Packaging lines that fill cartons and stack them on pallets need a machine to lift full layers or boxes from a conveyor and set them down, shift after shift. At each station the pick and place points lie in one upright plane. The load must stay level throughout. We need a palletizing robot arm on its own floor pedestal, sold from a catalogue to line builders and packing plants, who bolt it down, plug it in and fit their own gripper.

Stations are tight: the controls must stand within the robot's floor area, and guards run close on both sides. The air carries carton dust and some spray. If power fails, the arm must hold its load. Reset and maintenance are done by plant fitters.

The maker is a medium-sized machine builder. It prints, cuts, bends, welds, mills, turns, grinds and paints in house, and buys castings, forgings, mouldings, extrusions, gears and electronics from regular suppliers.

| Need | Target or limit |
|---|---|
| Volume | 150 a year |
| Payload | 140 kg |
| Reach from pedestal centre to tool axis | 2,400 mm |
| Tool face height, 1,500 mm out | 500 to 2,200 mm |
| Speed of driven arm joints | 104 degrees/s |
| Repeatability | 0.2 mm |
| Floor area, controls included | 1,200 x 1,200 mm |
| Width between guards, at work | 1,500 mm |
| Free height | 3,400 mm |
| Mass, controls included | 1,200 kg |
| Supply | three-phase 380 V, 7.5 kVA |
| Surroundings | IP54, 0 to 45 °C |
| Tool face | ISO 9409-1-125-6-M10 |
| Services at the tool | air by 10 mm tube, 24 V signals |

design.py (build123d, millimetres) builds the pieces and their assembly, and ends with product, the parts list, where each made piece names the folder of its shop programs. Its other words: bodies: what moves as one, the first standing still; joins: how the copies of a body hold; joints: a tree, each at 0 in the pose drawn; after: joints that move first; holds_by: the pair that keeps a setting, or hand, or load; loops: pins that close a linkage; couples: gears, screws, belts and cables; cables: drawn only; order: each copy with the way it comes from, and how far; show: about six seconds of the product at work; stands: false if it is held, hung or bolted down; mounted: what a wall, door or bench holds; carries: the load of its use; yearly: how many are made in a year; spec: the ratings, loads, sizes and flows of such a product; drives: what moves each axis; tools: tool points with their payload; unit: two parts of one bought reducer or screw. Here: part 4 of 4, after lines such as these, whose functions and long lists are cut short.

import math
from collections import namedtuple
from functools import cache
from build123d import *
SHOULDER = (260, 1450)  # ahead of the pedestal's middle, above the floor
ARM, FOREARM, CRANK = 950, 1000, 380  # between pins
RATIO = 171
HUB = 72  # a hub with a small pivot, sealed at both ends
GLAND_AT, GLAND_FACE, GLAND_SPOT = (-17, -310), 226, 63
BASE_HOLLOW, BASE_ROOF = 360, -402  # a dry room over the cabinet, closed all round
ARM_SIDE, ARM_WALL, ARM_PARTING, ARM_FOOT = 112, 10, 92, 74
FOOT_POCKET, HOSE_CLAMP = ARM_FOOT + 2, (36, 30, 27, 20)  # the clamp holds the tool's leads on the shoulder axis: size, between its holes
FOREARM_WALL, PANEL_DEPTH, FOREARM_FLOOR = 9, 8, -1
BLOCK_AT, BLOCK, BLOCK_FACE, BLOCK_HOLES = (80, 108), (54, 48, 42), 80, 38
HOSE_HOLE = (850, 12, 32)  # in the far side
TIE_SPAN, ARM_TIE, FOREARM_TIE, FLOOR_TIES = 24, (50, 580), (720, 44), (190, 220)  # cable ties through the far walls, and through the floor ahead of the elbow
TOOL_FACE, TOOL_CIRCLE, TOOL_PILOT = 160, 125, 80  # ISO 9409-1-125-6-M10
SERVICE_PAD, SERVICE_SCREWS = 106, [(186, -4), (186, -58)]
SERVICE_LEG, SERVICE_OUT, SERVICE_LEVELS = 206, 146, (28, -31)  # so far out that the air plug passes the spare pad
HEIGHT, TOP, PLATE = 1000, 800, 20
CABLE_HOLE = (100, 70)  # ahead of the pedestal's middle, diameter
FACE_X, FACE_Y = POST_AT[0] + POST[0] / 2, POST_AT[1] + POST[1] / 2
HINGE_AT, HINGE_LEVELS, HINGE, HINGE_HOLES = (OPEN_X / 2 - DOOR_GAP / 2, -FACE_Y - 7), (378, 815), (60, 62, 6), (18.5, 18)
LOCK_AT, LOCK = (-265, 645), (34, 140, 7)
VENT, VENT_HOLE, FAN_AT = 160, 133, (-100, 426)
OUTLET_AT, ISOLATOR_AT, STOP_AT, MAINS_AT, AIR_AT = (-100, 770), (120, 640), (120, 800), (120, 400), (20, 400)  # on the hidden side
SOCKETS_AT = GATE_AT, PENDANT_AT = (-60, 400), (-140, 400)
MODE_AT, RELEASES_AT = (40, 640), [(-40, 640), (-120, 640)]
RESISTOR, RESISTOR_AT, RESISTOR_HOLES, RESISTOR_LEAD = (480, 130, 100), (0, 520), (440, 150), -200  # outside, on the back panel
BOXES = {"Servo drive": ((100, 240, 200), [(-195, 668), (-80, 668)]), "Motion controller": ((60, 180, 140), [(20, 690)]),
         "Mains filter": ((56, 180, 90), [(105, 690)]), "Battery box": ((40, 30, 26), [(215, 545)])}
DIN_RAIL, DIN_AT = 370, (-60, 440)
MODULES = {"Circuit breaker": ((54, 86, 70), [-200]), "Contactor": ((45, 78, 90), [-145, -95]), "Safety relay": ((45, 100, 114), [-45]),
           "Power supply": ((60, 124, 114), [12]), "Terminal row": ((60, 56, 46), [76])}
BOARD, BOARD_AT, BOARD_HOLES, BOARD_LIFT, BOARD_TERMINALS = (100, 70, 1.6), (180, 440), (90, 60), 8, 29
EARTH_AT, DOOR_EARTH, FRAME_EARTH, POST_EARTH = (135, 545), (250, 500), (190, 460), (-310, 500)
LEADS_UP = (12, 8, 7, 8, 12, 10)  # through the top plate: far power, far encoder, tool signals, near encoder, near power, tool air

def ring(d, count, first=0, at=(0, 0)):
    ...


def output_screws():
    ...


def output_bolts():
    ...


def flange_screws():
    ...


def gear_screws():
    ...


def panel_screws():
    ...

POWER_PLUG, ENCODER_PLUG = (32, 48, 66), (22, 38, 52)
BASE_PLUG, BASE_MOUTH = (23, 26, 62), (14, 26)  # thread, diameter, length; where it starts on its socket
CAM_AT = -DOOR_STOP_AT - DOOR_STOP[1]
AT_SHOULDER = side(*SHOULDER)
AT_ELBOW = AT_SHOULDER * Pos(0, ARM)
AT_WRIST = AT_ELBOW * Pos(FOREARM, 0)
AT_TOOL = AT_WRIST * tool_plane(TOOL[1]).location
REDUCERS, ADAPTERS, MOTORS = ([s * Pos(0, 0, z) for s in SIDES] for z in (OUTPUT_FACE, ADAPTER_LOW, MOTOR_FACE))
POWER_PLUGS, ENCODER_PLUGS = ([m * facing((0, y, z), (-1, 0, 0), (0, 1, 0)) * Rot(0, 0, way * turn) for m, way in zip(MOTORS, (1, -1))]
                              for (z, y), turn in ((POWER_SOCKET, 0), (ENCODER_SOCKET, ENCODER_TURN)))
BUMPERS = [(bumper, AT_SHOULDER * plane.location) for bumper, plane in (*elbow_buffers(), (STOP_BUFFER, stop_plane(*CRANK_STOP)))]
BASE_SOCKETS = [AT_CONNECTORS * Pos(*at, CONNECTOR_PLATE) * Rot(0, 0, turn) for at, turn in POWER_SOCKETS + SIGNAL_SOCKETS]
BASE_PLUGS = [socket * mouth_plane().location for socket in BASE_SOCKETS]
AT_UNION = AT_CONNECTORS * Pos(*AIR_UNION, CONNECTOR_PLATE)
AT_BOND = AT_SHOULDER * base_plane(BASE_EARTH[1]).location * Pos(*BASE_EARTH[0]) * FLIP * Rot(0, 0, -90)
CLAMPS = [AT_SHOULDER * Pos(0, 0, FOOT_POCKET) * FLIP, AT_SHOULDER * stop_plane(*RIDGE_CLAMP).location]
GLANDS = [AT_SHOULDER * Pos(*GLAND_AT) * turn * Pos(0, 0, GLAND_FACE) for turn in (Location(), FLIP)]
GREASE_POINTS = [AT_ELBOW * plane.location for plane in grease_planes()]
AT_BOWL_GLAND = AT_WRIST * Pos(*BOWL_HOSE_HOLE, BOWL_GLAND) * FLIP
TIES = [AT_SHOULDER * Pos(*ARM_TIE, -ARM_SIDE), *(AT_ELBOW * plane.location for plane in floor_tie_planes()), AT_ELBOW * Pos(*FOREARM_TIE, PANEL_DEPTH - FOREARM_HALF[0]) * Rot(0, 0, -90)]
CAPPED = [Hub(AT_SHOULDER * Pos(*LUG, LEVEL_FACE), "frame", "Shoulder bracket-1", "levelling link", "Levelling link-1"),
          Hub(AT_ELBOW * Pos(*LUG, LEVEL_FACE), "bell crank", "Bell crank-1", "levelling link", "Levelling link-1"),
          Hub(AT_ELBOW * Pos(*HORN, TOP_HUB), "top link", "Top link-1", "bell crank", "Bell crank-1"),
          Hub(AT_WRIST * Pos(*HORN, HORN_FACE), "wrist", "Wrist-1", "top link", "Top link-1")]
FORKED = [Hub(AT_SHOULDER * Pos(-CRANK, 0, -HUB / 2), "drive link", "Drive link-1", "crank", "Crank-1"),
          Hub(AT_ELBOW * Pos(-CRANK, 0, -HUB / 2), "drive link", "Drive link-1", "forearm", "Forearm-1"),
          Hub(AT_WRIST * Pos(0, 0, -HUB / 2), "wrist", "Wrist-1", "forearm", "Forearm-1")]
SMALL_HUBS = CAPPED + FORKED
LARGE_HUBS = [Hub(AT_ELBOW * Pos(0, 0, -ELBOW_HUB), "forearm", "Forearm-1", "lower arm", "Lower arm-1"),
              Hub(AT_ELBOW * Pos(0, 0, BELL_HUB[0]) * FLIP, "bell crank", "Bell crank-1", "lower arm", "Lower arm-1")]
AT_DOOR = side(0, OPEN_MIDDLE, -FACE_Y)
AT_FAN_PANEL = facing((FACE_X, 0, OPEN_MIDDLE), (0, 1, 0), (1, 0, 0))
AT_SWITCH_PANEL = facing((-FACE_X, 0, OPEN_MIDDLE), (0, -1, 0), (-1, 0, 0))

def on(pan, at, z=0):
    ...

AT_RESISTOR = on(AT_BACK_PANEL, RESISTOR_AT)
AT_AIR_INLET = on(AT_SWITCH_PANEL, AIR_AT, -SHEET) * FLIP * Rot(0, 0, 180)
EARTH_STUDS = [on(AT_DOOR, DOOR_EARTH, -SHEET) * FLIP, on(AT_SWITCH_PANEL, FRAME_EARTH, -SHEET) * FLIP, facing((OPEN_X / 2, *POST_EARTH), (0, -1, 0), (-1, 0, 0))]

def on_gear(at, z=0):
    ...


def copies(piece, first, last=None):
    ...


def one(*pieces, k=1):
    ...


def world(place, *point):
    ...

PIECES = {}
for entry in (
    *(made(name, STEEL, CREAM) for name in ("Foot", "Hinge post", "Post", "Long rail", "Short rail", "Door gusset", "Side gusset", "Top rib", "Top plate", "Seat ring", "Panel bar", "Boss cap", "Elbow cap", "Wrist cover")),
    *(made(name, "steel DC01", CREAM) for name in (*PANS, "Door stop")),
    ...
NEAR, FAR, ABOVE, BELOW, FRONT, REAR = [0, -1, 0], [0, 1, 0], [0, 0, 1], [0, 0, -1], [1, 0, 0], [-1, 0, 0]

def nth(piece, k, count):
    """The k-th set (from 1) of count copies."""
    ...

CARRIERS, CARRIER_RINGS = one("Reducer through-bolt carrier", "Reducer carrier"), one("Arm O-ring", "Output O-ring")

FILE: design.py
OUTPUT_FIXINGS = [copies("Output bolt", 1, len(output_bolts())), copies("Output screw", 1, len(output_screws()))]


def output_side(k):
    return [CARRIERS[k - 1], CARRIER_RINGS[k - 1], f"Output dowel-{k}", *nth("Cycloid disc", k, 2), *nth("Reducer crankshaft", k, 3), *OUTPUT_FIXINGS[k - 1]]


BODIES = {
    "frame": [],
    "lower arm": [*one("Lower arm", "Elbow shaft", "Elbow sleeve", "Elbow cap", "Elbow tab washer", "Elbow nut", "Cable tie", "Elbow buffer", "Stop buffer"), *copies("Hose clamp", 1, 2), *copies("Hose clamp screw", 1, 2),
                  *copies("Elbow cap screw", 1, 6), *copies("Buffer", 1, 2), *copies("Buffer base", 1, 2), *copies("Buffer base screw", 1, 4), *copies("Buffer screw", 1, 4), *output_side(1)],
    "crank": [*one("Crank", "Clamp ring", "Pivot cap"), *one("Buffer", "Buffer base", k=3), *copies("Buffer base screw", 5, 6), *output_side(2)],
    "forearm": [*one("Forearm", "Connector block", "Hose grommet", "Grease nipple", "Wrist cover"), "Pivot cap-2", *copies("Cable tie", 2, 4), *copies("Block screw", 1, 2),
                *copies("Wrist cover screw", 1, 4), *copies("Grease relief valve", 1, 2)],
    "wrist": [*one("Wrist", "Tool flange", "Flange dowel", "Service bracket", "Signal socket", "Socket back shell", "Dust cap", "Air coupling", "Air elbow", "Wrist gland"),
              *copies("Flange screw", 1, len(flange_screws())), *copies("Service bracket screw", 1, 2)],
    "drive link": ["Drive link-1"], "levelling link": ["Levelling link-1"], "top link": ["Top link-1"], "bell crank": one("Bell crank", "Bell crank end cap"),
    **{f"J{k + 1} rotor": one("Motor rotor", "Shaft key", "Reducer input gear", "Seal washer", "Input gear screw", k=k) for k in (1, 2)},
    "door": [*one("Door", "Lock housing", "Lock nut", "Lock screw", "Earth stud", "Earth nut"), "Earth lug-2", "Toothed washer-2", *copies("Hinge door leaf", 1, 2), *copies("Hinge screw", 5, 8), *copies("Hinge nut", 1, 4)],
    "lock": one("Lock handle", "Lock cam", "Cam washer", "Cam screw"),
}

# what each pivot holds; the first of a pair lies at the hub's sealed face
Pack = namedtuple("Pack", "clips outer inner seals pin spacer")
SMALL_PACKS = [Pack(*(nth(piece, k, 2) for piece in ("Circlip 80", "Bearing 30208 outer ring", "Bearing 30208 inner ring")),
                    copies("Pivot seal", k) + copies("Pivot seal", k + 3) * (k > 4), f"Link pin-{k}" if k < 5 else f"Fork pin-{k - 4}", f"Pivot spacer-{k}") for k in range(1, 8)]
LARGE_PACKS = [Pack(*(nth(piece, k, 2) for piece in ("Circlip 100", "Bearing 30211 outer ring", "Bearing 30211 inner ring")), seals, "Elbow shaft-1", spacer)
               for k, seals, spacer in ((1, ["Elbow seal-1", "Elbow seal-3"], "Forearm spacer-1"), (2, ["Elbow seal-2"], "Bell crank spacer-1"))]
POSTS_AT = ["Hinge post-1", *copies("Post", 1, 3)]  # in the order of CORNERS

# The panels are welded all round, against dust and spray. Fits of outer rings, seals, caps and dowels are listed as "press" whether tight or transition
JOINS = [
    *([post, f"{piece}-{k}", "weld"] for k, post in enumerate(POSTS_AT, 1) for piece in ("Foot", "Door gusset", "Side gusset")),
    *([f"Foot-{k}", f"{piece}-{k}", "weld"] for k in range(1, 5) for piece in ("Door gusset", "Side gusset")),
    *([POSTS_AT[corner], f"{piece}-{k + level}", "weld"] for piece, ends in (("Long rail", ((0, 1), (2, 3))), ("Short rail", ((1, 2), (3, 0)))) for k, pair in enumerate(ends, 1) for corner in pair for level in (0, 2)),
    *([piece, "Top plate-1", "weld"] for piece in (*POSTS_AT, *copies("Long rail", 3, 4), *copies("Short rail", 3, 4), *copies("Top rib", 1, 2))),
    *(["Seat bedding-1", plate, "glue"] for plate in one("Top plate", "Seat ring")),
    *([rib, rail, "weld"] for rib in copies("Top rib", 1, 2) for rail in copies("Short rail", 3, 4)),
    *([bar, post, "weld"] for bar in copies("Panel bar", 1, 2) for post in POSTS_AT[2:]),
    *([f"{sheet}-1", post, "weld"] for sheet, posts in (("Door stop", POSTS_AT[:2]), ("Switch panel", POSTS_AT[1:3]), ("Back panel", POSTS_AT[2:]), ("Fan panel", POSTS_AT[::3])) for post in posts),
    *([f"{sheet}-1", f"{rail}-{k + level}", "weld"] for sheet, rail, k in (("Door stop", "Long rail", 1), ("Back panel", "Long rail", 2), ("Switch panel", "Short rail", 1), ("Fan panel", "Short rail", 2)) for level in (0, 2)),
    *(["Floor pan-1", rail, "weld"] for rail in copies("Long rail", 1, 2) + copies("Short rail", 1, 2)),
    ["Cable tie-1", "Lower arm-1", "tie"], *([tie, "Forearm-1", "tie"] for tie in copies("Cable tie", 2, 4)),
    ["Earth stud-1", "Door-1", "weld"], ["Earth stud-2", "Switch panel-1", "weld"], ["Earth stud-3", "Hinge post-1", "weld"], ["Door gasket-1", "Door stop-1", "glue"],
    ["Filter fan-1", "Fan panel-1", "snap"], ["Outlet filter-1", "Switch panel-1", "snap"], ["Cable grommet-1", "Top plate-1", "snap"], ["Hose grommet-1", "Forearm-1", "press"],
    ["Dust cap-1", "Signal socket-1", "press"],
    *([f"{name}-{k + 1}", "DIN rail-1", "snap"] for name, (_, places) in MODULES.items() for k in range(len(places))),
    *([dowel, "Top plate-1", "press"] for dowel in one("Base dowel", "Diamond pin")), ["Flange dowel-1", "Wrist-1", "press"],
    *([f"Output dowel-{k}", carrier, "press"] for k, carrier in enumerate(CARRIERS, 1)), *([dowel, "Shoulder bracket-1", "press"] for dowel in copies("Case dowel", 1, 2)),
    *([f"Input seal-{k}", f"Motor adapter-{k}", "press"] for k in (1, 2)),
    *([f"End cap-{k}", hub.piece, "press"] for k, hub in enumerate(CAPPED, 1)), ["Bell crank end cap-1", "Bell crank-1", "press"],
    *([f"Pivot cap-{k}", hub.pin_piece, "press"] for k, hub in enumerate(FORKED[:2], 1)),
]
for hub, pack in zip(SMALL_HUBS + LARGE_HUBS, SMALL_PACKS + LARGE_PACKS):
    BODIES[hub.body] += pack.clips + pack.outer + pack.seals
    BODIES[hub.pin_body] += [*pack.inner, pack.spacer]
    JOINS += [[clip, hub.piece, "snap"] for clip in pack.clips] + [[part, hub.piece, "press"] for part in pack.outer + pack.seals]
for k, (hub, pack) in enumerate(zip(SMALL_HUBS, SMALL_PACKS), 1):
    BODIES[hub.pin_body] += [pack.pin, *one("Pivot tab washer", "Pivot nut", k=k), *nth("Pin screw", k, 4), *copies("Fork sleeve", k - 4) * (k > 4)]
    BODIES[hub.body] += copies("End cap", k) * (k < 5)


# ---- electrics
# 3 x 380 V 50 Hz, 7.5 kVA (11 A), at which the controller caps the robot's draw: gland, isolator, C20 breaker, filter, two contactors in series, both drives on one DC link.
# They share the braking resistor, which takes about 600 W of its 1500 W, outside the cabinet. Its cut-out and the drives' fault contacts lie in the contactors' coil circuit.
# The brake board is fed from the safety relay through an auxiliary contact of each contactor, so a stop, a drive's trip or "servo off", which the controller gives through the relay,
# closes both brakes whatever the board does. The controller reads each brake's low side back, and lifts no brake after one has read low without its command.
# 24 V 10 A, from the rail supply behind the breaker, 6.5 A in all, through four fused terminals: controller 0.6 A, drives' logic 2 x 0.3 A and fan 0.5 A;
# safety relay, coils and pendant 1.2 A; brakes 2 x 1.2 A; the tool's valves and sensors 1.2 A.
# 3.6 V from the battery box: both encoders' turn counters, through their cables. If a count is lost, the axis is zeroed again on a pin through its cheek.
# J2 motor (13 A rated, 39 A peak, 305 V of back EMF at 3000 rpm), its brake and its encoder: drive 1 (15 A, 42 A peak), brake board output 1, near power and encoder cables
# (4 x 2.5 + 2 x 0.75 mm2; 3 pairs). J3 motor, brake and encoder: drive 2, brake board output 2, far cables. Each brake is commanded by its drive's own brake output.
# Stop button, fence socket (gate and reset button), pendant socket (stop and enabling switch) and mode switch: two channels each into the safety relay.
# AUTO needs the gate shut. TEACH runs at 250 mm/s at most, with the gate open, while the enabling switch is held. RELEASE keeps the drives off and feeds the two release buttons,
# each of which lifts one brake while it is held, past relay and controller; the arm is first taken on a crane.
# A stop is of category 1: the drives ramp down and close the brakes at rest; after 0.6 s the relay takes away their torque, both contactors and the brake board's supply.
# Earth: from the mains cord to the terminal row, and from there to the pedestal's stud, the bracket, both drives, the filter, the rail supply, the resistor (a core of its lead),
# and the mounting panel; from the hinge post to the door by a fine-stranded loop of 300, of which the door at 180 degrees takes 210; the motors from their drives, by their cables' fourth core.
# Each lead is drawn as one sheath round its cores, and only the earth cores in the cabinet by themselves
# Tool signals: controller's I/O to the forearm's connector block and the wrist's socket. Tool air: inlet coupling to the wrist's coupling, 10 mm tube; the valves ride on the gripper.
# All six leads of the arm plug in at the connector plate between the cheeks.

def lead(d, finish, *points):
    """points: (body, point); a cable leaves each midway between the directions from the last point and to the next."""
    spots = [Vector(p) for _, p in points]
    ways = [((b - p).normalized() if b != p else Vector()) + ((p - a).normalized() if a != p else Vector()) for a, p, b in zip(spots[:1] + spots, spots, spots[1:] + spots[-1:])]
    return {"d": d, "finish": finish, "through": [[body, [round(v, 1) for v in p], [round(v, 3) for v in way.normalized()]] for (body, _), p, way in zip(points, spots, ways)]}


def via(body, place, *points):
    return [(body, world(place, *p)) for p in points]


def terminal(name, level, across=0, k=0):
    """A terminal on the front of the gear (level 1: the upper row), and the way out of it."""
    if name in BOXES:
        (_, high, deep), places = BOXES[name]
        x, z = places[k][0], places[k][1] + 0.3 * level * high
    elif name in MODULES:
        (_, high, deep), places = MODULES[name]
        x, z, deep = places[k], DIN_AT[1] + 0.4 * level * high, deep - 14
    else:
        x, z, deep = BOARD_AT[0], BOARD_AT[1] + level * BOARD_TERMINALS, BOARD_LIFT + BOARD[2]
    return via("frame", on_gear((x + across, z)), (0, 0, deep), (0, 0, max(deep, 90) + 35))


def behind(pan, at, deep, across=0):
    return via("frame", on(pan, at), (across, 0, -deep), (across, 0, -deep - 30))


def wire(d, finish, start, end, *between):
    return lead(d, finish, *start, *(("frame", p) for p in between), *end[::-1])


def through_grommet(k, *heights):
    x, y = ring(42, 6, at=(CABLE_HOLE[0], 0))[k]
    return [("frame", (x, y, z)) for z in heights]


def down_to(k, socket, end):
    """From under a socket of the connector plate, through the base and the top plate."""
    x, y, z = world(socket, 0, 0, 0)
    return [*via("frame", socket, (0, 0, -12), (0, 0, -48)), ("frame", (x - 45, 0.7 * y, SHOULDER[1] + BASE_ROOF + 6)), *through_grommet(k, HEIGHT, HEIGHT - 50), *end[::-1]]


def plugged(k):
    return via("frame", BASE_PLUGS[k], (0, 0, BASE_PLUG[2]), (0, 0, BASE_PLUG[2] + 10))


def motor_leads(k):
    """Power and encoder cables of drive k: motor's plug, loop, cheek gland, base plug; and from the base sockets to the drive."""
    at = lambda *points: via("frame", AT_SHOULDER, *((x, y, (1, -1)[k] * z) for x, y, z in points))
    (gx, gy), power, encoder = GLAND_AT, (4, 0)[k], (3, 1)[k]
    return [lead(LEADS_UP[power], "black rubber", *via("frame", POWER_PLUGS[k], (0, -POWER_PLUG[1], -POWER_PLUG[2]), (0, -POWER_PLUG[1] - 25, -POWER_PLUG[2])),
                 *at((-4, -205, 405), (gx + 5, -272, 372), (gx + 5, gy, 305), (gx + 5, gy, 225), (gx + 5, gy, 208)), *plugged(k)[::-1]),
            lead(LEADS_UP[encoder], "black rubber", *via("frame", ENCODER_PLUGS[k], (0, -ENCODER_PLUG[1], -ENCODER_PLUG[2]), (0, -ENCODER_PLUG[1] - 10, -ENCODER_PLUG[2])),
                 *at((-51, -144, 522), (-42, -285, 435), (gx - 9, gy - 6, 355), (gx - 7, gy, 305), (gx - 7, gy, 225), (gx - 7, gy, 208), (-60, -303, 172)), *plugged(k + 2)[::-1]),
            lead(LEADS_UP[power], "black rubber", *down_to(power, BASE_SOCKETS[k], terminal("Servo drive", 1, 25, k))),
            lead(LEADS_UP[encoder], "black rubber", *down_to(encoder, BASE_SOCKETS[k + 2], terminal("Servo drive", 1, 0, k)))]


def through_tie(body, k, across):
    return via(body, TIES[k], *((across, y, ARM_WALL + 5.3) for y in (-15, 15)))


def through_clamp(k, side, *ends):
    return via("lower arm", CLAMPS[k], *((side * HOSE_CLAMP[3] / 2, y, HOSE_CLAMP[2] / 2) for y in ends))


def round_the_hub(z):
    """610 long, from the clamp on the arm's ridge to the ties on the forearm's floor, in a braided sleeve."""
    # It breathes like a clock spring inside the forearm: it lies on the hub when the elbow folds and under the roof when it opens, bends to R50 at the least, and meets no edge.
    return [*via("lower arm", AT_ELBOW, (-80, -86, z)), *via("forearm", AT_ELBOW, (-122, 100, z), (-26, 114, z), (62, 68, z), (150, 22, z))]


def up_the_arm(side):
    """From the clamp on the shoulder axis through the lower arm, and behind the elbow's hub into the forearm."""
    z, wide = 9 * side, HOSE_CLAMP[1]
    # Below the clamp each lead hangs in a bow between the cheeks, which the arm takes up as it leans forward.
    return [*through_clamp(0, side, -2 * wide, -wide, wide / 2, wide), *via("lower arm", AT_SHOULDER, (20 - z, 115, 30), (20 - z / 2, 200, z + 12), (38, 400, z - 42)), *through_tie("lower arm", 0, z / 2),
            *via("lower arm", AT_SHOULDER, (32, 680, z - 50), (22, 742, z - 10), (17, 787, z)), *through_clamp(1, side, wide / 2, -wide / 2), *round_the_hub(z / 2),
            *via("forearm", AT_ELBOW, *((x, FOREARM_FLOOR + FOREARM_WALL + 7, z / 2) for x in FLOOR_TIES))]


def to_the_wrist(y, z):
    """Along the forearm, out at its far side, and in a loop to the gland of the wrist's bowl."""
    hole = HOSE_HOLE[1] + y
    return [*via("forearm", AT_ELBOW, (440, 100 + y, z), (560, 92 + y, z)), *through_tie("forearm", 3, -0.7 * y),
            *via("forearm", AT_ELBOW, (795, 28 + y, -16), (HOSE_HOLE[0] - 6, hole, -30), (HOSE_HOLE[0] + 8, hole, -75)),
            *via("wrist", AT_WRIST, (0, y - 10, -165)), *via("wrist", AT_BOWL_GLAND, (60, 0.8 * y, 90), (0, 0.8 * y, 36), (0, 0.8 * y, -15), (0, 0.8 * y, -55))]


AT_BLOCK = via("forearm", AT_ELBOW, (*BLOCK_AT, BLOCK_FACE + 12), (*BLOCK_AT, 50))
BACK_SHELLS = [via("wrist", AT_WRIST, (SERVICE_SCREWS[0][0], y, SERVICE_OUT - 20), (SERVICE_SCREWS[0][0], y, 45)) for y in SERVICE_LEVELS]
AT_EARTH = [via(body, place, (0, -24, 2.5), (0, -40, 8)) for body, place in (("frame", on_gear(EARTH_AT)), ("door", EARTH_STUDS[0] * Pos(0, 0, 1)), ("frame", EARTH_STUDS[1] * Pos(0, 0, 1)), ("frame", AT_BOND),
                                                                               ("frame", EARTH_STUDS[2] * Pos(0, 0, 1)))]
FROM_RESISTOR = [via("frame", AT_RESISTOR, (RESISTOR_LEAD + x, 0, -12), (RESISTOR_LEAD + x, 0, -25)) for x in (-4, 6)]
MAINS, LOW, EARTH = "black rubber", "blue plastic", "green plastic"
CABLES = [
    *motor_leads(0), *motor_leads(1),
    lead(LEADS_UP[2], "black rubber", *down_to(2, BASE_SOCKETS[4], terminal("Motion controller", 1, 12))),
    lead(LEADS_UP[2], "black rubber", *plugged(4), *via("frame", AT_SHOULDER, (86, -252, -8), (26, -198, -33)), *up_the_arm(-1),
         *via("forearm", AT_ELBOW, (280, 56, -6), (235, 98, 12), (160, 100, 22), (104, 102, 26)), *AT_BLOCK[::-1]),
    lead(LEADS_UP[2], "black rubber", *AT_BLOCK, *via("forearm", AT_ELBOW, (104, 115, 26), (160, 122, 22), (300, 120, 12)), *to_the_wrist(7, 8), *via("wrist", AT_WRIST, (182, -8, 0)), *BACK_SHELLS[0][::-1]),
    lead(LEADS_UP[5], "black plastic", *down_to(5, AT_UNION, [*via("frame", AT_AIR_INLET, (0, -20, 20), (0, -60, 20)), ("frame", (-220, -20, 560)), ("frame", (60, -18, 780))])),
    lead(LEADS_UP[5], "black plastic", *via("frame", AT_UNION, (0, 0, 26), (0, 0, 50)), *via("frame", AT_SHOULDER, (-78, -236, -21), (-91, -184, -38)), *up_the_arm(1), *via("forearm", AT_ELBOW, (300, 38, 8)),
         *to_the_wrist(-6, -8), *BACK_SHELLS[1][::-1]),
    lead(19, "dark grey plastic", *via("lower arm", CLAMPS[1], (0, -35, HOSE_CLAMP[2] / 2)), *round_the_hub(0)),
    lead(14, MAINS, *via("frame", on(AT_SWITCH_PANEL, MAINS_AT), (0, 0, 30), (0, 0, -40), (0, 70, -150), (0, 170, -160)), *behind(AT_SWITCH_PANEL, (ISOLATOR_AT[0], ISOLATOR_AT[1] - 20), 64)[::-1]),
    wire(10, MAINS, behind(AT_SWITCH_PANEL, (ISOLATOR_AT[0] + 15, ISOLATOR_AT[1] + 20), 64), terminal("Circuit breaker", 1), (-262, -70, 580), (-215, 80, 485)),
    wire(10, MAINS, terminal("Circuit breaker", -1), terminal("Mains filter", -1), (-130, 100, 395), (70, 90, 560)),
    wire(10, MAINS, terminal("Mains filter", 1), terminal("Contactor", 1), (90, 85, 660), (-90, 60, 500)),
    wire(10, MAINS, terminal("Contactor", -1), terminal("Contactor", 1, k=1)),
    wire(10, MAINS, terminal("Contactor", -1, k=1), terminal("Servo drive", -1, -25, 1), (-105, 60, 450)),
    wire(10, MAINS, terminal("Servo drive", -1, -10, 1), terminal("Servo drive", -1, -25)),
    wire(6, MAINS, terminal("Circuit breaker", -1, 18), terminal("Power supply", -1)),
    wire(10, MAINS, terminal("Servo drive", -1, 25, 1), FROM_RESISTOR[0], (80, 40, 500), (190, 200, 325), (200, 320, 322), (204, 345, 450)),
    wire(5, LOW, terminal("Contactor", -1, 15), FROM_RESISTOR[1], (0, 110, 345), (175, 220, 322), (185, 320, 322), (194, 345, 450)),
    wire(6, MAINS, terminal("Servo drive", -1, 25), terminal("Servo drive", -1, 12, 1)),
    wire(5, LOW, terminal("Power supply", 1), terminal("Terminal row", 1, -20)),
    wire(5, LOW, terminal("Terminal row", 1, -8), terminal("Motion controller", -1, 12)),
    wire(5, LOW, terminal("Terminal row", -1, -20), terminal("Safety relay", -1)),
    *(wire(5, LOW, terminal("Terminal row", 1, 4), terminal("Servo drive", -1, 2, k), (-40, 50, 510)) for k in (0, 1)),
    wire(5, LOW, terminal("Safety relay", 1, 9), terminal("Motion controller", -1), (-10, 110, 560)),
    wire(5, LOW, terminal("Power supply", 1, 12), behind(AT_FAN_PANEL, FAN_AT, 60), (150, 40, 400)),
    wire(4, LOW, terminal("Safety relay", 1, 5), terminal("Contactor", 1, -15), (-100, 110, 505)),
    wire(4, LOW, terminal("Contactor", -1, -15), terminal("Contactor", -1, -15, 1)),
    wire(4, LOW, terminal("Contactor", 1, -15, 1), terminal("Brake board", 1, -22), (50, 110, 505)),
    wire(4, LOW, terminal("Terminal row", 1, -14), terminal("Brake board", 1, -28)),
    wire(5, LOW, terminal("Brake board", -1), terminal("Motion controller", -1, 22), (130, 90, 440), (55, 85, 590)),
    *(wire(4, LOW, terminal("Servo drive", -1, -18, k), terminal("Contactor", 1, 9, k)) for k in (0, 1)),
    *(wire(5, LOW, terminal("Servo drive", 1, -8, k), terminal("Brake board", 1, x), (-60 - 60 * (1 - k), 5, 700), (120, 40, 540)) for k, x in enumerate((15, 25))),
    wire(5, LOW, terminal("Terminal row", -1, -8), behind(AT_SWITCH_PANEL, MODE_AT, 50, 8), (-20, 60, 400), (-240, 0, 520)),
    wire(6, "yellow plastic", behind(AT_SWITCH_PANEL, MODE_AT, 50), terminal("Safety relay", 1, -15), (-220, 20, 560)),
    *(wire(4, LOW, behind(AT_SWITCH_PANEL, MODE_AT, 50, -8), behind(AT_SWITCH_PANEL, at, 50, 6)) for at in RELEASES_AT),
    *(wire(4, LOW, behind(AT_SWITCH_PANEL, at, 50, -6), terminal("Brake board", 1, x), (-265, 50, 540), (100, 70, 510)) for at, x in zip(RELEASES_AT, (-1, 4))),
    *(wire(5, LOW, terminal("Brake board", -1, x), terminal("Servo drive", 1, 38, k), (40, 30, 520), (-60 - 60 * (1 - k), 15, 690)) for k, x in enumerate((-20, 20))),
    *(wire(5, LOW, terminal("Safety relay", 1, -5), terminal("Contactor", 1, 15, k)) for k in (0, 1)),
    *(wire(5, LOW, terminal("Safety relay", 1), terminal("Servo drive", -1, 38, k), (-70, 60, 520)) for k in (0, 1)),
    wire(6, LOW, terminal("Motion controller", 1, -12), terminal("Servo drive", 1, -15, 1), (-20, 45, 745)),
    wire(6, LOW, terminal("Servo drive", 1, -35, 1), terminal("Servo drive", 1, -25)),
    *(wire(4, LOW, terminal("Battery box", 1), terminal("Servo drive", 1, 10, k), (100, 20, 680)) for k in (0, 1)),
    wire(6, "yellow plastic", behind(AT_SWITCH_PANEL, STOP_AT, 50), terminal("Safety relay", -1, -6), (-270, -90, 700), (-150, 20, 420)),
    wire(6, "yellow plastic", behind(AT_SWITCH_PANEL, GATE_AT, 12), terminal("Safety relay", -1, 6), (-150, 70, 380)),
    wire(6, "yellow plastic", behind(AT_SWITCH_PANEL, PENDANT_AT, 12, 4), terminal("Safety relay", -1, -9), (-260, 110, 385), (-150, 90, 365)),
    wire(6, LOW, behind(AT_SWITCH_PANEL, PENDANT_AT, 12, -4), terminal("Motion controller", -1, -20), (-270, 70, 450), (-60, 30, 560)),
    wire(4, EARTH, terminal("Terminal row", -1, 8), AT_EARTH[2], (-20, 20, 345), (-300, -170, 370)),

    wire(4, EARTH, via("frame", on(AT_SWITCH_PANEL, MAINS_AT), (0, 0, 30), (0, -4, -45)), terminal("Terminal row", -1, 20), (-220, -80, 360), (-20, 40, 370)),
    *(wire(4, EARTH, terminal("Terminal row", 1, 12 + 4 * k), terminal("Servo drive", -1, -38, k), (-20, 45, 500)) for k in (0, 1)),
    wire(4, EARTH, terminal("Terminal row", 1, 24), terminal("Mains filter", -1, 15), (115, 130, 550)),
    wire(4, EARTH, terminal("Terminal row", -1, 14), terminal("Power supply", -1, 20)),
    lead(4, EARTH, *AT_EARTH[3], ("frame", (80, 0, HEIGHT + 30)), *(("frame", (CABLE_HOLE[0], 0, z)) for z in (HEIGHT, HEIGHT - 50)), ("frame", (150, 60, 600)), *terminal("Terminal row", 1, 27)[::-1]),
    wire(4, EARTH, terminal("Terminal row", 1, 20), AT_EARTH[0], (125, 200, 490)),
    lead(4, EARTH, *AT_EARTH[4], ("frame", (288, -318, 385)), ("door", (270, -345, 350)), ("door", (254, -372, 385)), *AT_EARTH[1][::-1]),
]


# ---- order of assembly

def step(names, way, travel):
    return {"put": [names] if isinstance(names, str) else names, "from": way, "travel": travel}


def along(names, *path):
    return {"put": names, "path": list(path)}


def group(name, first, *steps):
    return {"group": name, "steps": [{"put": [first] if isinstance(first, str) else first}, *steps]}


def end_wall(name, first, rail, pan, last, *more):
    return group(name, first, step(f"Short rail-{rail}", FAR, 100), step(pan, FAR, 500), step(f"Short rail-{rail + 2}", ABOVE, 150), step(last, FAR, 100), *more)


def threaded(ties):
    # Ties are threaded here, and drawn tight once the leads are in; the leads have no step
    return {"put": ties, "in_place": "threaded"}


def back(way):
    return [-v for v in way]


def fill(pack, way=FAR):
    """Circlips, bearings, spacer and seals into a hub whose sealed face looks along way; a loose mandrel keeps the inner rings in line until the pin pushes it out."""
    ends = (way, back(way))
    first, second = (step(list(rings), end, 70) for *rings, end in zip(pack.outer, pack.inner, ends))
    return [*(step(clip, end, 60) for clip, end in zip(pack.clips, ends)), first, step(pack.spacer, back(way), 150), second, *(step(seal, end, 25) for seal, end in zip(pack.seals, ends))]


def pin_in(k):
    """Pin k from the far side with its four screws; sleeve, washer, nut and cap from the near side. The nut takes an axial lock nut socket."""
    steps = [step(SMALL_PACKS[k - 1].pin, FAR, 170), step(nth("Pin screw", k, 4), FAR, 30)] + [step(f"Fork sleeve-{k - 4}", NEAR, 60)] * (k > 4)
    return steps + [step(part, NEAR, 50) for part in one("Pivot tab washer", "Pivot nut", k=k)] + [step(f"End cap-{k}" if k < 5 else f"Pivot cap-{k - 4}", NEAR, 25)] * (k < 7)


def reducer_in(k, way):
    parts = [CARRIERS[k - 1], *one("Reducer case", "Reducer output seal", k=k)] + nth("Reducer main bearing", k, 2) + nth("Cycloid disc", k, 2) + nth("Reducer crankshaft", k, 3)
    return [group(f"reducer {k}", parts, step(f"Case O-ring-{k}", way, 30), step([CARRIER_RINGS[k - 1], f"Output dowel-{k}"], back(way), 30)), step(f"@reducer {k}", way, 160)]


def adapter_on(k, way):
    return [group(f"adapter {k}", f"Motor adapter-{k}", step(f"Input seal-{k}", way, 50), step(nth("Grease plug", k, 2), way, 45)), step(f"@adapter {k}", way, 60), step(nth("Case screw", k, 16), way, 100)]


def out_of(place):
    return world(Location((0, 0, 0), place.orientation), 0, 0, 1)


def bumper_on(k, name):
    return [step(names, out_of(BUMPERS[k][1]), 90) for names in (name, nth("Buffer screw", k + 1, 2))]


def leads_in(k, way):
    """The base plugs of a motor's two leads go through the cheek, the thin lead's first, and through the lock nut; the split gland then closes round both leads."""
    gland, steps = world(GLANDS[k - 1], 0, 0, 0), []
    for kind, plug in (("signal", BASE_PLUGS[k + 1]), ("power", BASE_PLUGS[k - 1])):
        x, _, z = world(plug, 0, 0, 0)
        steps.append(along([f"Base {kind} plug-{k}"], [0, 70 * way[1], 0], [gland[0] - x, 0, gland[2] - z], [0, 130 * way[1], 0]))
    return [*steps, step(f"Cheek gland-{k}", way, 40), along([f"Cheek gland nut-{k}"], [0, -60 * way[1], 0], [65, 0, 0], [0, -55 * way[1], 0], [160, 0, 20])]


def motor_in(k, way):
    parts = one("Motor housing", "Motor stator", "Motor rotor", "Motor front bearing", "Motor rear bearing", "Motor brake", "Motor encoder", "Motor end plug", k=k)
    return [group(f"motor {k}", parts, step(f"Shaft key-{k}", ABOVE, 90), step(f"Reducer input gear-{k}", back(way), 60), step(f"Seal washer-{k}", back(way), 20),
                  step(one("Input gear screw", k=k), back(way), 60)),
            step(f"@motor {k}", way, 110), step(nth("Motor screw", k, 4), way, 360), step(one("Power plug", "Encoder plug", k=k), BELOW, 30), *leads_in(k, way)]


GEAR = [f"{name}-{k + 1}" for name, (_, places) in BOXES.items() for k in range(len(places))]
ORDER = [
    # no sheet is pushed into a finished opening: the frame is clamped up round the sheets, piece against piece, and tacked; the seams bridge what saw and brake leave, up to 1 mm
    {"put": copies("Foot", 1, 4)}, end_wall("front wall", "Hinge post-1", 2, "Fan panel-1", "Post-3", step("Earth stud-3", REAR, 30)), step("@front wall", ABOVE, 50),
    step("Long rail-2", REAR, 100), step("Floor pan-1", REAR, 100), step("Long rail-1", NEAR, 100), step(["Back panel-1", "Door stop-1"], REAR, 700),
    step(copies("Long rail", 3, 4), ABOVE, 150), step(copies("Panel bar", 1, 2) + copies("Top rib", 1, 2), REAR, 700),
    end_wall("rear wall", "Post-1", 1, "Switch panel-1", "Post-2", step("Earth stud-2", FRONT, 100)), step("@rear wall", REAR, 250),
    step(copies("Door gusset", 1, 4) + copies("Side gusset", 1, 4), ABOVE, 1000), step("Top plate-1", ABOVE, 50),
    # the pedestal is painted here, with seat, threads, holes for dowels and studs masked; the ring, screwed to its setting plate, is pressed into the fresh epoxy and levelled
    step("Seat bedding-1", ABOVE, 30), step("Seat ring-1", ABOVE, 30),
    # seat and boss cap take flange sealant
    step([*one("Base dowel", "Diamond pin", "Cable grommet")], ABOVE, 50),
    group("bracket", "Shoulder bracket-1", *fill(SMALL_PACKS[0]), step("Boss cap-1", ABOVE, 30), step(copies("Boss cap screw", 1, 4), ABOVE, 30),
          *(step(part, BELOW, 70) for part in ("Earth lug-5", "Toothed washer-5", "Earth screw-2")), step("Case dowel-1", NEAR, 80), step("Case dowel-2", FAR, 80),
          *bumper_on(2, "Stop buffer-2"), step(copies("Connector plate screw", 1, 4), BELOW, 140), step(copies("Connector plate nut", 1, 4), ABOVE, 560), step("Plate gasket-1", ABOVE, 540),
          group("connectors", "Connector plate-1", step([*copies("Base power socket", 1, 2), *copies("Base signal socket", 1, 3), "Air union-1"], ABOVE, 30),
                step([*copies("Socket nut", 3, 7), "Air union nut-1"], BELOW, 20)),
          step("@connectors", ABOVE, 560), step(copies("Connector plate nut", 5, 8), ABOVE, 560)),
    step("@bracket", ABOVE, 60), *(along(copies(piece, 1, 8), [0, 0, -200], [0, -800, 0]) for piece in ("Base washer", "Base screw")),
    # the crank is screwed on through the empty near cheek; the arm then hangs on the crane, and its reducer is pushed onto it and bolted from outside
    *reducer_in(2, FAR), *adapter_on(2, FAR), group("crank", "Crank-1", step(one("Buffer", "Buffer base", k=3), FAR, 70), step(copies("Buffer base screw", 5, 6), FAR, 70)),
    along(["@crank"], [0, -30, 0], [0, 0, 450]), step("Clamp ring-1", NEAR, 400), step(OUTPUT_FIXINGS[1], NEAR, 420),
    group("lower arm", "Lower arm-1", step(copies("Buffer", 1, 2) + copies("Buffer base", 1, 2), NEAR, 70), step(copies("Buffer base screw", 1, 4), NEAR, 70),
          *bumper_on(0, "Elbow buffer-1"), *bumper_on(1, "Stop buffer-1"), step("Hose clamp-1", FAR, 200), step(one("Hose clamp screw"), FAR, 200), threaded(one("Cable tie")),
          *(step(part, out_of(CLAMPS[1]), 300) for part in one("Hose clamp", "Hose clamp screw", k=2))),
    step("@lower arm", world(Rot(0, -62, 0), 1, 0, 0), 450), *reducer_in(1, NEAR), step(OUTPUT_FIXINGS[0], NEAR, 160), *adapter_on(1, NEAR),
    *motor_in(1, NEAR), *motor_in(2, FAR),
    group("forearm", "Forearm-1", *fill(LARGE_PACKS[0]), step("Hose grommet-1", FAR, 30), step("Grease nipple-1", out_of(GREASE_POINTS[0]), 20),
          step(copies("Grease relief valve", 1, 2), out_of(GREASE_POINTS[1]), 20), threaded(copies("Cable tie", 2, 4))),
    step("@forearm", ABOVE, 250),
    step("Elbow shaft-1", NEAR, 420), step("Elbow cap-1", NEAR, 30), step(copies("Elbow cap screw", 1, 6), NEAR, 35), step("Elbow sleeve-1", FAR, 180),
    group("bell crank", "Bell crank-1", *fill(LARGE_PACKS[1], NEAR), *fill(SMALL_PACKS[1])), step("@bell crank", FAR, 150),
    step("Elbow tab washer-1", FAR, 50), step("Elbow nut-1", FAR, 50), step("Bell crank end cap-1", FAR, 25),
    group("drive link", "Drive link-1", *fill(SMALL_PACKS[4]), *fill(SMALL_PACKS[5])), step("@drive link", REAR, 250), *pin_in(5), *pin_in(6),
    group("wrist", "Wrist-1", *fill(SMALL_PACKS[6]), *fill(SMALL_PACKS[3]), step("Flange dowel-1", BELOW, 30), step("Tool flange-1", BELOW, 30), step(copies("Flange screw", 1, len(flange_screws())), BELOW, 50),
          step("Wrist gland-1", FAR, 30),
          group("services", "Service bracket-1", step(one("Signal socket", "Air coupling"), FRONT, 30), step(one("Socket back shell", "Air elbow"), REAR, 50), step("Dust cap-1", FRONT, 20)),
          step("@services", NEAR, 40), step(copies("Service bracket screw", 1, 2), NEAR, 60)),
    step("@wrist", FRONT, 200), *pin_in(7), step("Wrist cover-1", NEAR, 25), step(copies("Wrist cover screw", 1, 4), NEAR, 30),
    group("top link", "Top link-1", *fill(SMALL_PACKS[2])), step("@top link", ABOVE, 200), *pin_in(3), *pin_in(4),
    step("Levelling link-1", FAR, 60), *pin_in(1), *pin_in(2),
    # the tool's lead goes in plug first, through the forearm's slot and down the lower arm, with the hose clamps open; the block on its other end then closes the slot, on flange sealant
    step("Base signal plug-3", FRONT, 220), step("Connector block-1", NEAR, 30), step(copies("Block screw", 1, 2), NEAR, 70),
    step("Filter fan-1", FRONT, 80), step([*one("Emergency stop button", "Isolator knob", "Mode switch key", "Mains gland"), *copies("Brake release button", 1, 2), "Air coupling-2", *copies("Signal socket", 2, 3)], REAR, 40),
    along([*one("Stop contacts", "Isolator", "Mode switch", "Mains gland nut"), *copies("Release contacts", 1, 2), "Air elbow-2", *copies("Socket nut", 1, 2)], [150, 0, 0], [0, -700, 0]),
    step("Braking resistor-1", FAR, 40), step(copies("Guard screw", 1, 4), FAR, 120), step(["Mains gland nut-2", *copies("Guard nut", 1, 4)], NEAR, 850),
    *(along([part], [150, 0, 0], [0, -700, 0]) for part in ("Earth lug-3", "Toothed washer-3", "Earth nut-2")),
    *(along([part], [-60, 0, 0], [0, -200, 0]) for part in ("Earth lug-4", "Toothed washer-4", "Earth nut-3")),
    group("panel", "Mounting panel-1", step([*GEAR, *one("DIN rail", "Earth lug"), *copies("Board spacer", 1, 4)], NEAR, 30), step("Toothed washer-1", NEAR, 220),
          step([*copies("Gear screw", 1, len(gear_screws())), "Earth screw-1"], NEAR, 220),
          step("Brake board-1", NEAR, 220), step(copies("Board screw", 1, 4), NEAR, 220), step([f"{name}-{k + 1}" for name, (_, places) in MODULES.items() for k in range(len(places))], NEAR, 220)),
    step("@panel", NEAR, 750), step(copies("Panel screw", 1, len(panel_screws())), NEAR, 750), step("Door gasket-1", NEAR, 50),
    group("door", "Door-1", step("Earth stud-1", FAR, 30), step("Earth lug-2", FAR, 30), step("Toothed washer-2", FAR, 30), step("Earth nut-1", FAR, 30),
          step(copies("Hinge post leaf", 1, 2) + copies("Hinge door leaf", 1, 2), NEAR, 30), step(copies("Hinge screw", 5, 8), NEAR, 30), step(copies("Hinge nut", 1, 4), FAR, 30),
          step(one("Lock housing", "Lock handle"), NEAR, 50), step(one("Lock nut", "Lock screw"), FAR, 40)),
    step("@door", NEAR, 80), step(copies("Hinge screw", 1, 4), NEAR, 30),
    *(along([part], [0, 60, 0], [0, FACE_Y + CAM_AT - OUTLET_AT[0] - 70, OUTLET_AT[1] - LOCK_AT[1]], [-250, 0, 0]) for part in one("Lock cam", "Cam washer", "Cam screw")),
    step("Outlet filter-1", REAR, 40),
]


def hinge(name, on, moves, place, at=(0, 0), **more):
    return {"name": name, "type": "hinge", "on": on, "moves": moves, "at": world(place, *at, 0), "axis": NEAR, **more}


product = {
    "name": "Two-axis palletizing robot arm on a cabinet pedestal",
    "yearly": 150,
    "pieces": PIECES,
    "bodies": BODIES,
    "joins": JOINS,
    "joints": [
        # As on all robots of this kind, the controller also keeps J3 - J2 between -63 and +68 degrees; the elbow's buffers are met at -64 and +71.
        # So J3 reaches -120 with J2 at -57 or beyond, and +20 with J2 at -48 or further back: no one place of J2 frees its whole range, and "after" is the nearest
        hinge("J2", "frame", "lower arm", AT_SHOULDER, range=[-85, 45], after={"J3": -18}),
        hinge("J3", "frame", "crank", AT_SHOULDER, range=[-120, 20], after={"J2": -55}),
        hinge("J2 motor", "frame", "J2 rotor", MOTORS[0]),
        hinge("J3 motor", "frame", "J3 rotor", MOTORS[1]),
        hinge("elbow", "lower arm", "forearm", AT_ELBOW),
        hinge("wrist pivot", "forearm", "wrist", AT_WRIST),
        hinge("bell crank pivot", "lower arm", "bell crank", LARGE_HUBS[1].place),
        hinge("crank pin", "crank", "drive link", AT_SHOULDER, (-CRANK, 0)),
        hinge("lug pin", "frame", "levelling link", CAPPED[0].place),
        hinge("top link pin", "bell crank", "top link", CAPPED[2].place),
        {"name": "door", "type": "hinge", "on": "frame", "moves": "door", "at": [*HINGE_AT, HINGE_LEVELS[0]], "axis": ABOVE, "range": [0, 180], "after": {"lock": 90}, "holds_by": "hand"},
        hinge("lock", "door", "lock", on(AT_DOOR, LOCK_AT), holds_by="hand"),
    ],
    "loops": [{"between": [hub.body, hub.pin_body], "at": world(hub.place, 0, 0, HUB / 2), "axis": NEAR} for hub in (FORKED[1], CAPPED[1], CAPPED[3])],
    "couples": [{"follows": f"J{k + 1} motor", "drive": f"J{k + 1}", "ratio": RATIO, "between": [f"Reducer input gear-{k}", f"Reducer crankshaft-{3 * k}"], "unit": True} for k in (1, 2)],
    # rated: the motor's 22 N m through the reducer, at 82%, without end to 70 deg/s and for a move's length to 104; peak: the drive limits the current to what the reducer bears, and the controller J3's also to 20 kN in the drive link
    "drives": [{"joint": f"J{k + 1}", "by": one("Motor stator", "Motor rotor", k=k), "rated": 3100, "peak": 7800, "speed": 104, "brake": True} for k in (1, 2)],
    "tools": [{"on": "Tool flange-1", "at": world(AT_TOOL, 0, 0, 0), "payload_kg": 140}],
    "carries": [{"on": ["Tool flange-1"], "newtons": 1373}],
    "cables": CABLES,
    "order": ORDER,
    "show": [{"move": {"J2": j2, "J3": j3}, "seconds": seconds} for j2, j3, seconds in ((-55, -20, 1.2), (-70, -50, 0.9), (-45, -5, 0.9), (15, -10, 1.2), (-10, -60, 1), (0, 0, 1))],
    "stands": False,
    "mounted": copies("Foot", 1, 4),
    "spec": {"grams": 1090000, "volts": 380, "watts": 7500, "ip": 54, "mates": [["Tool flange-1", f"PCD {TOOL_CIRCLE}"]]},
}
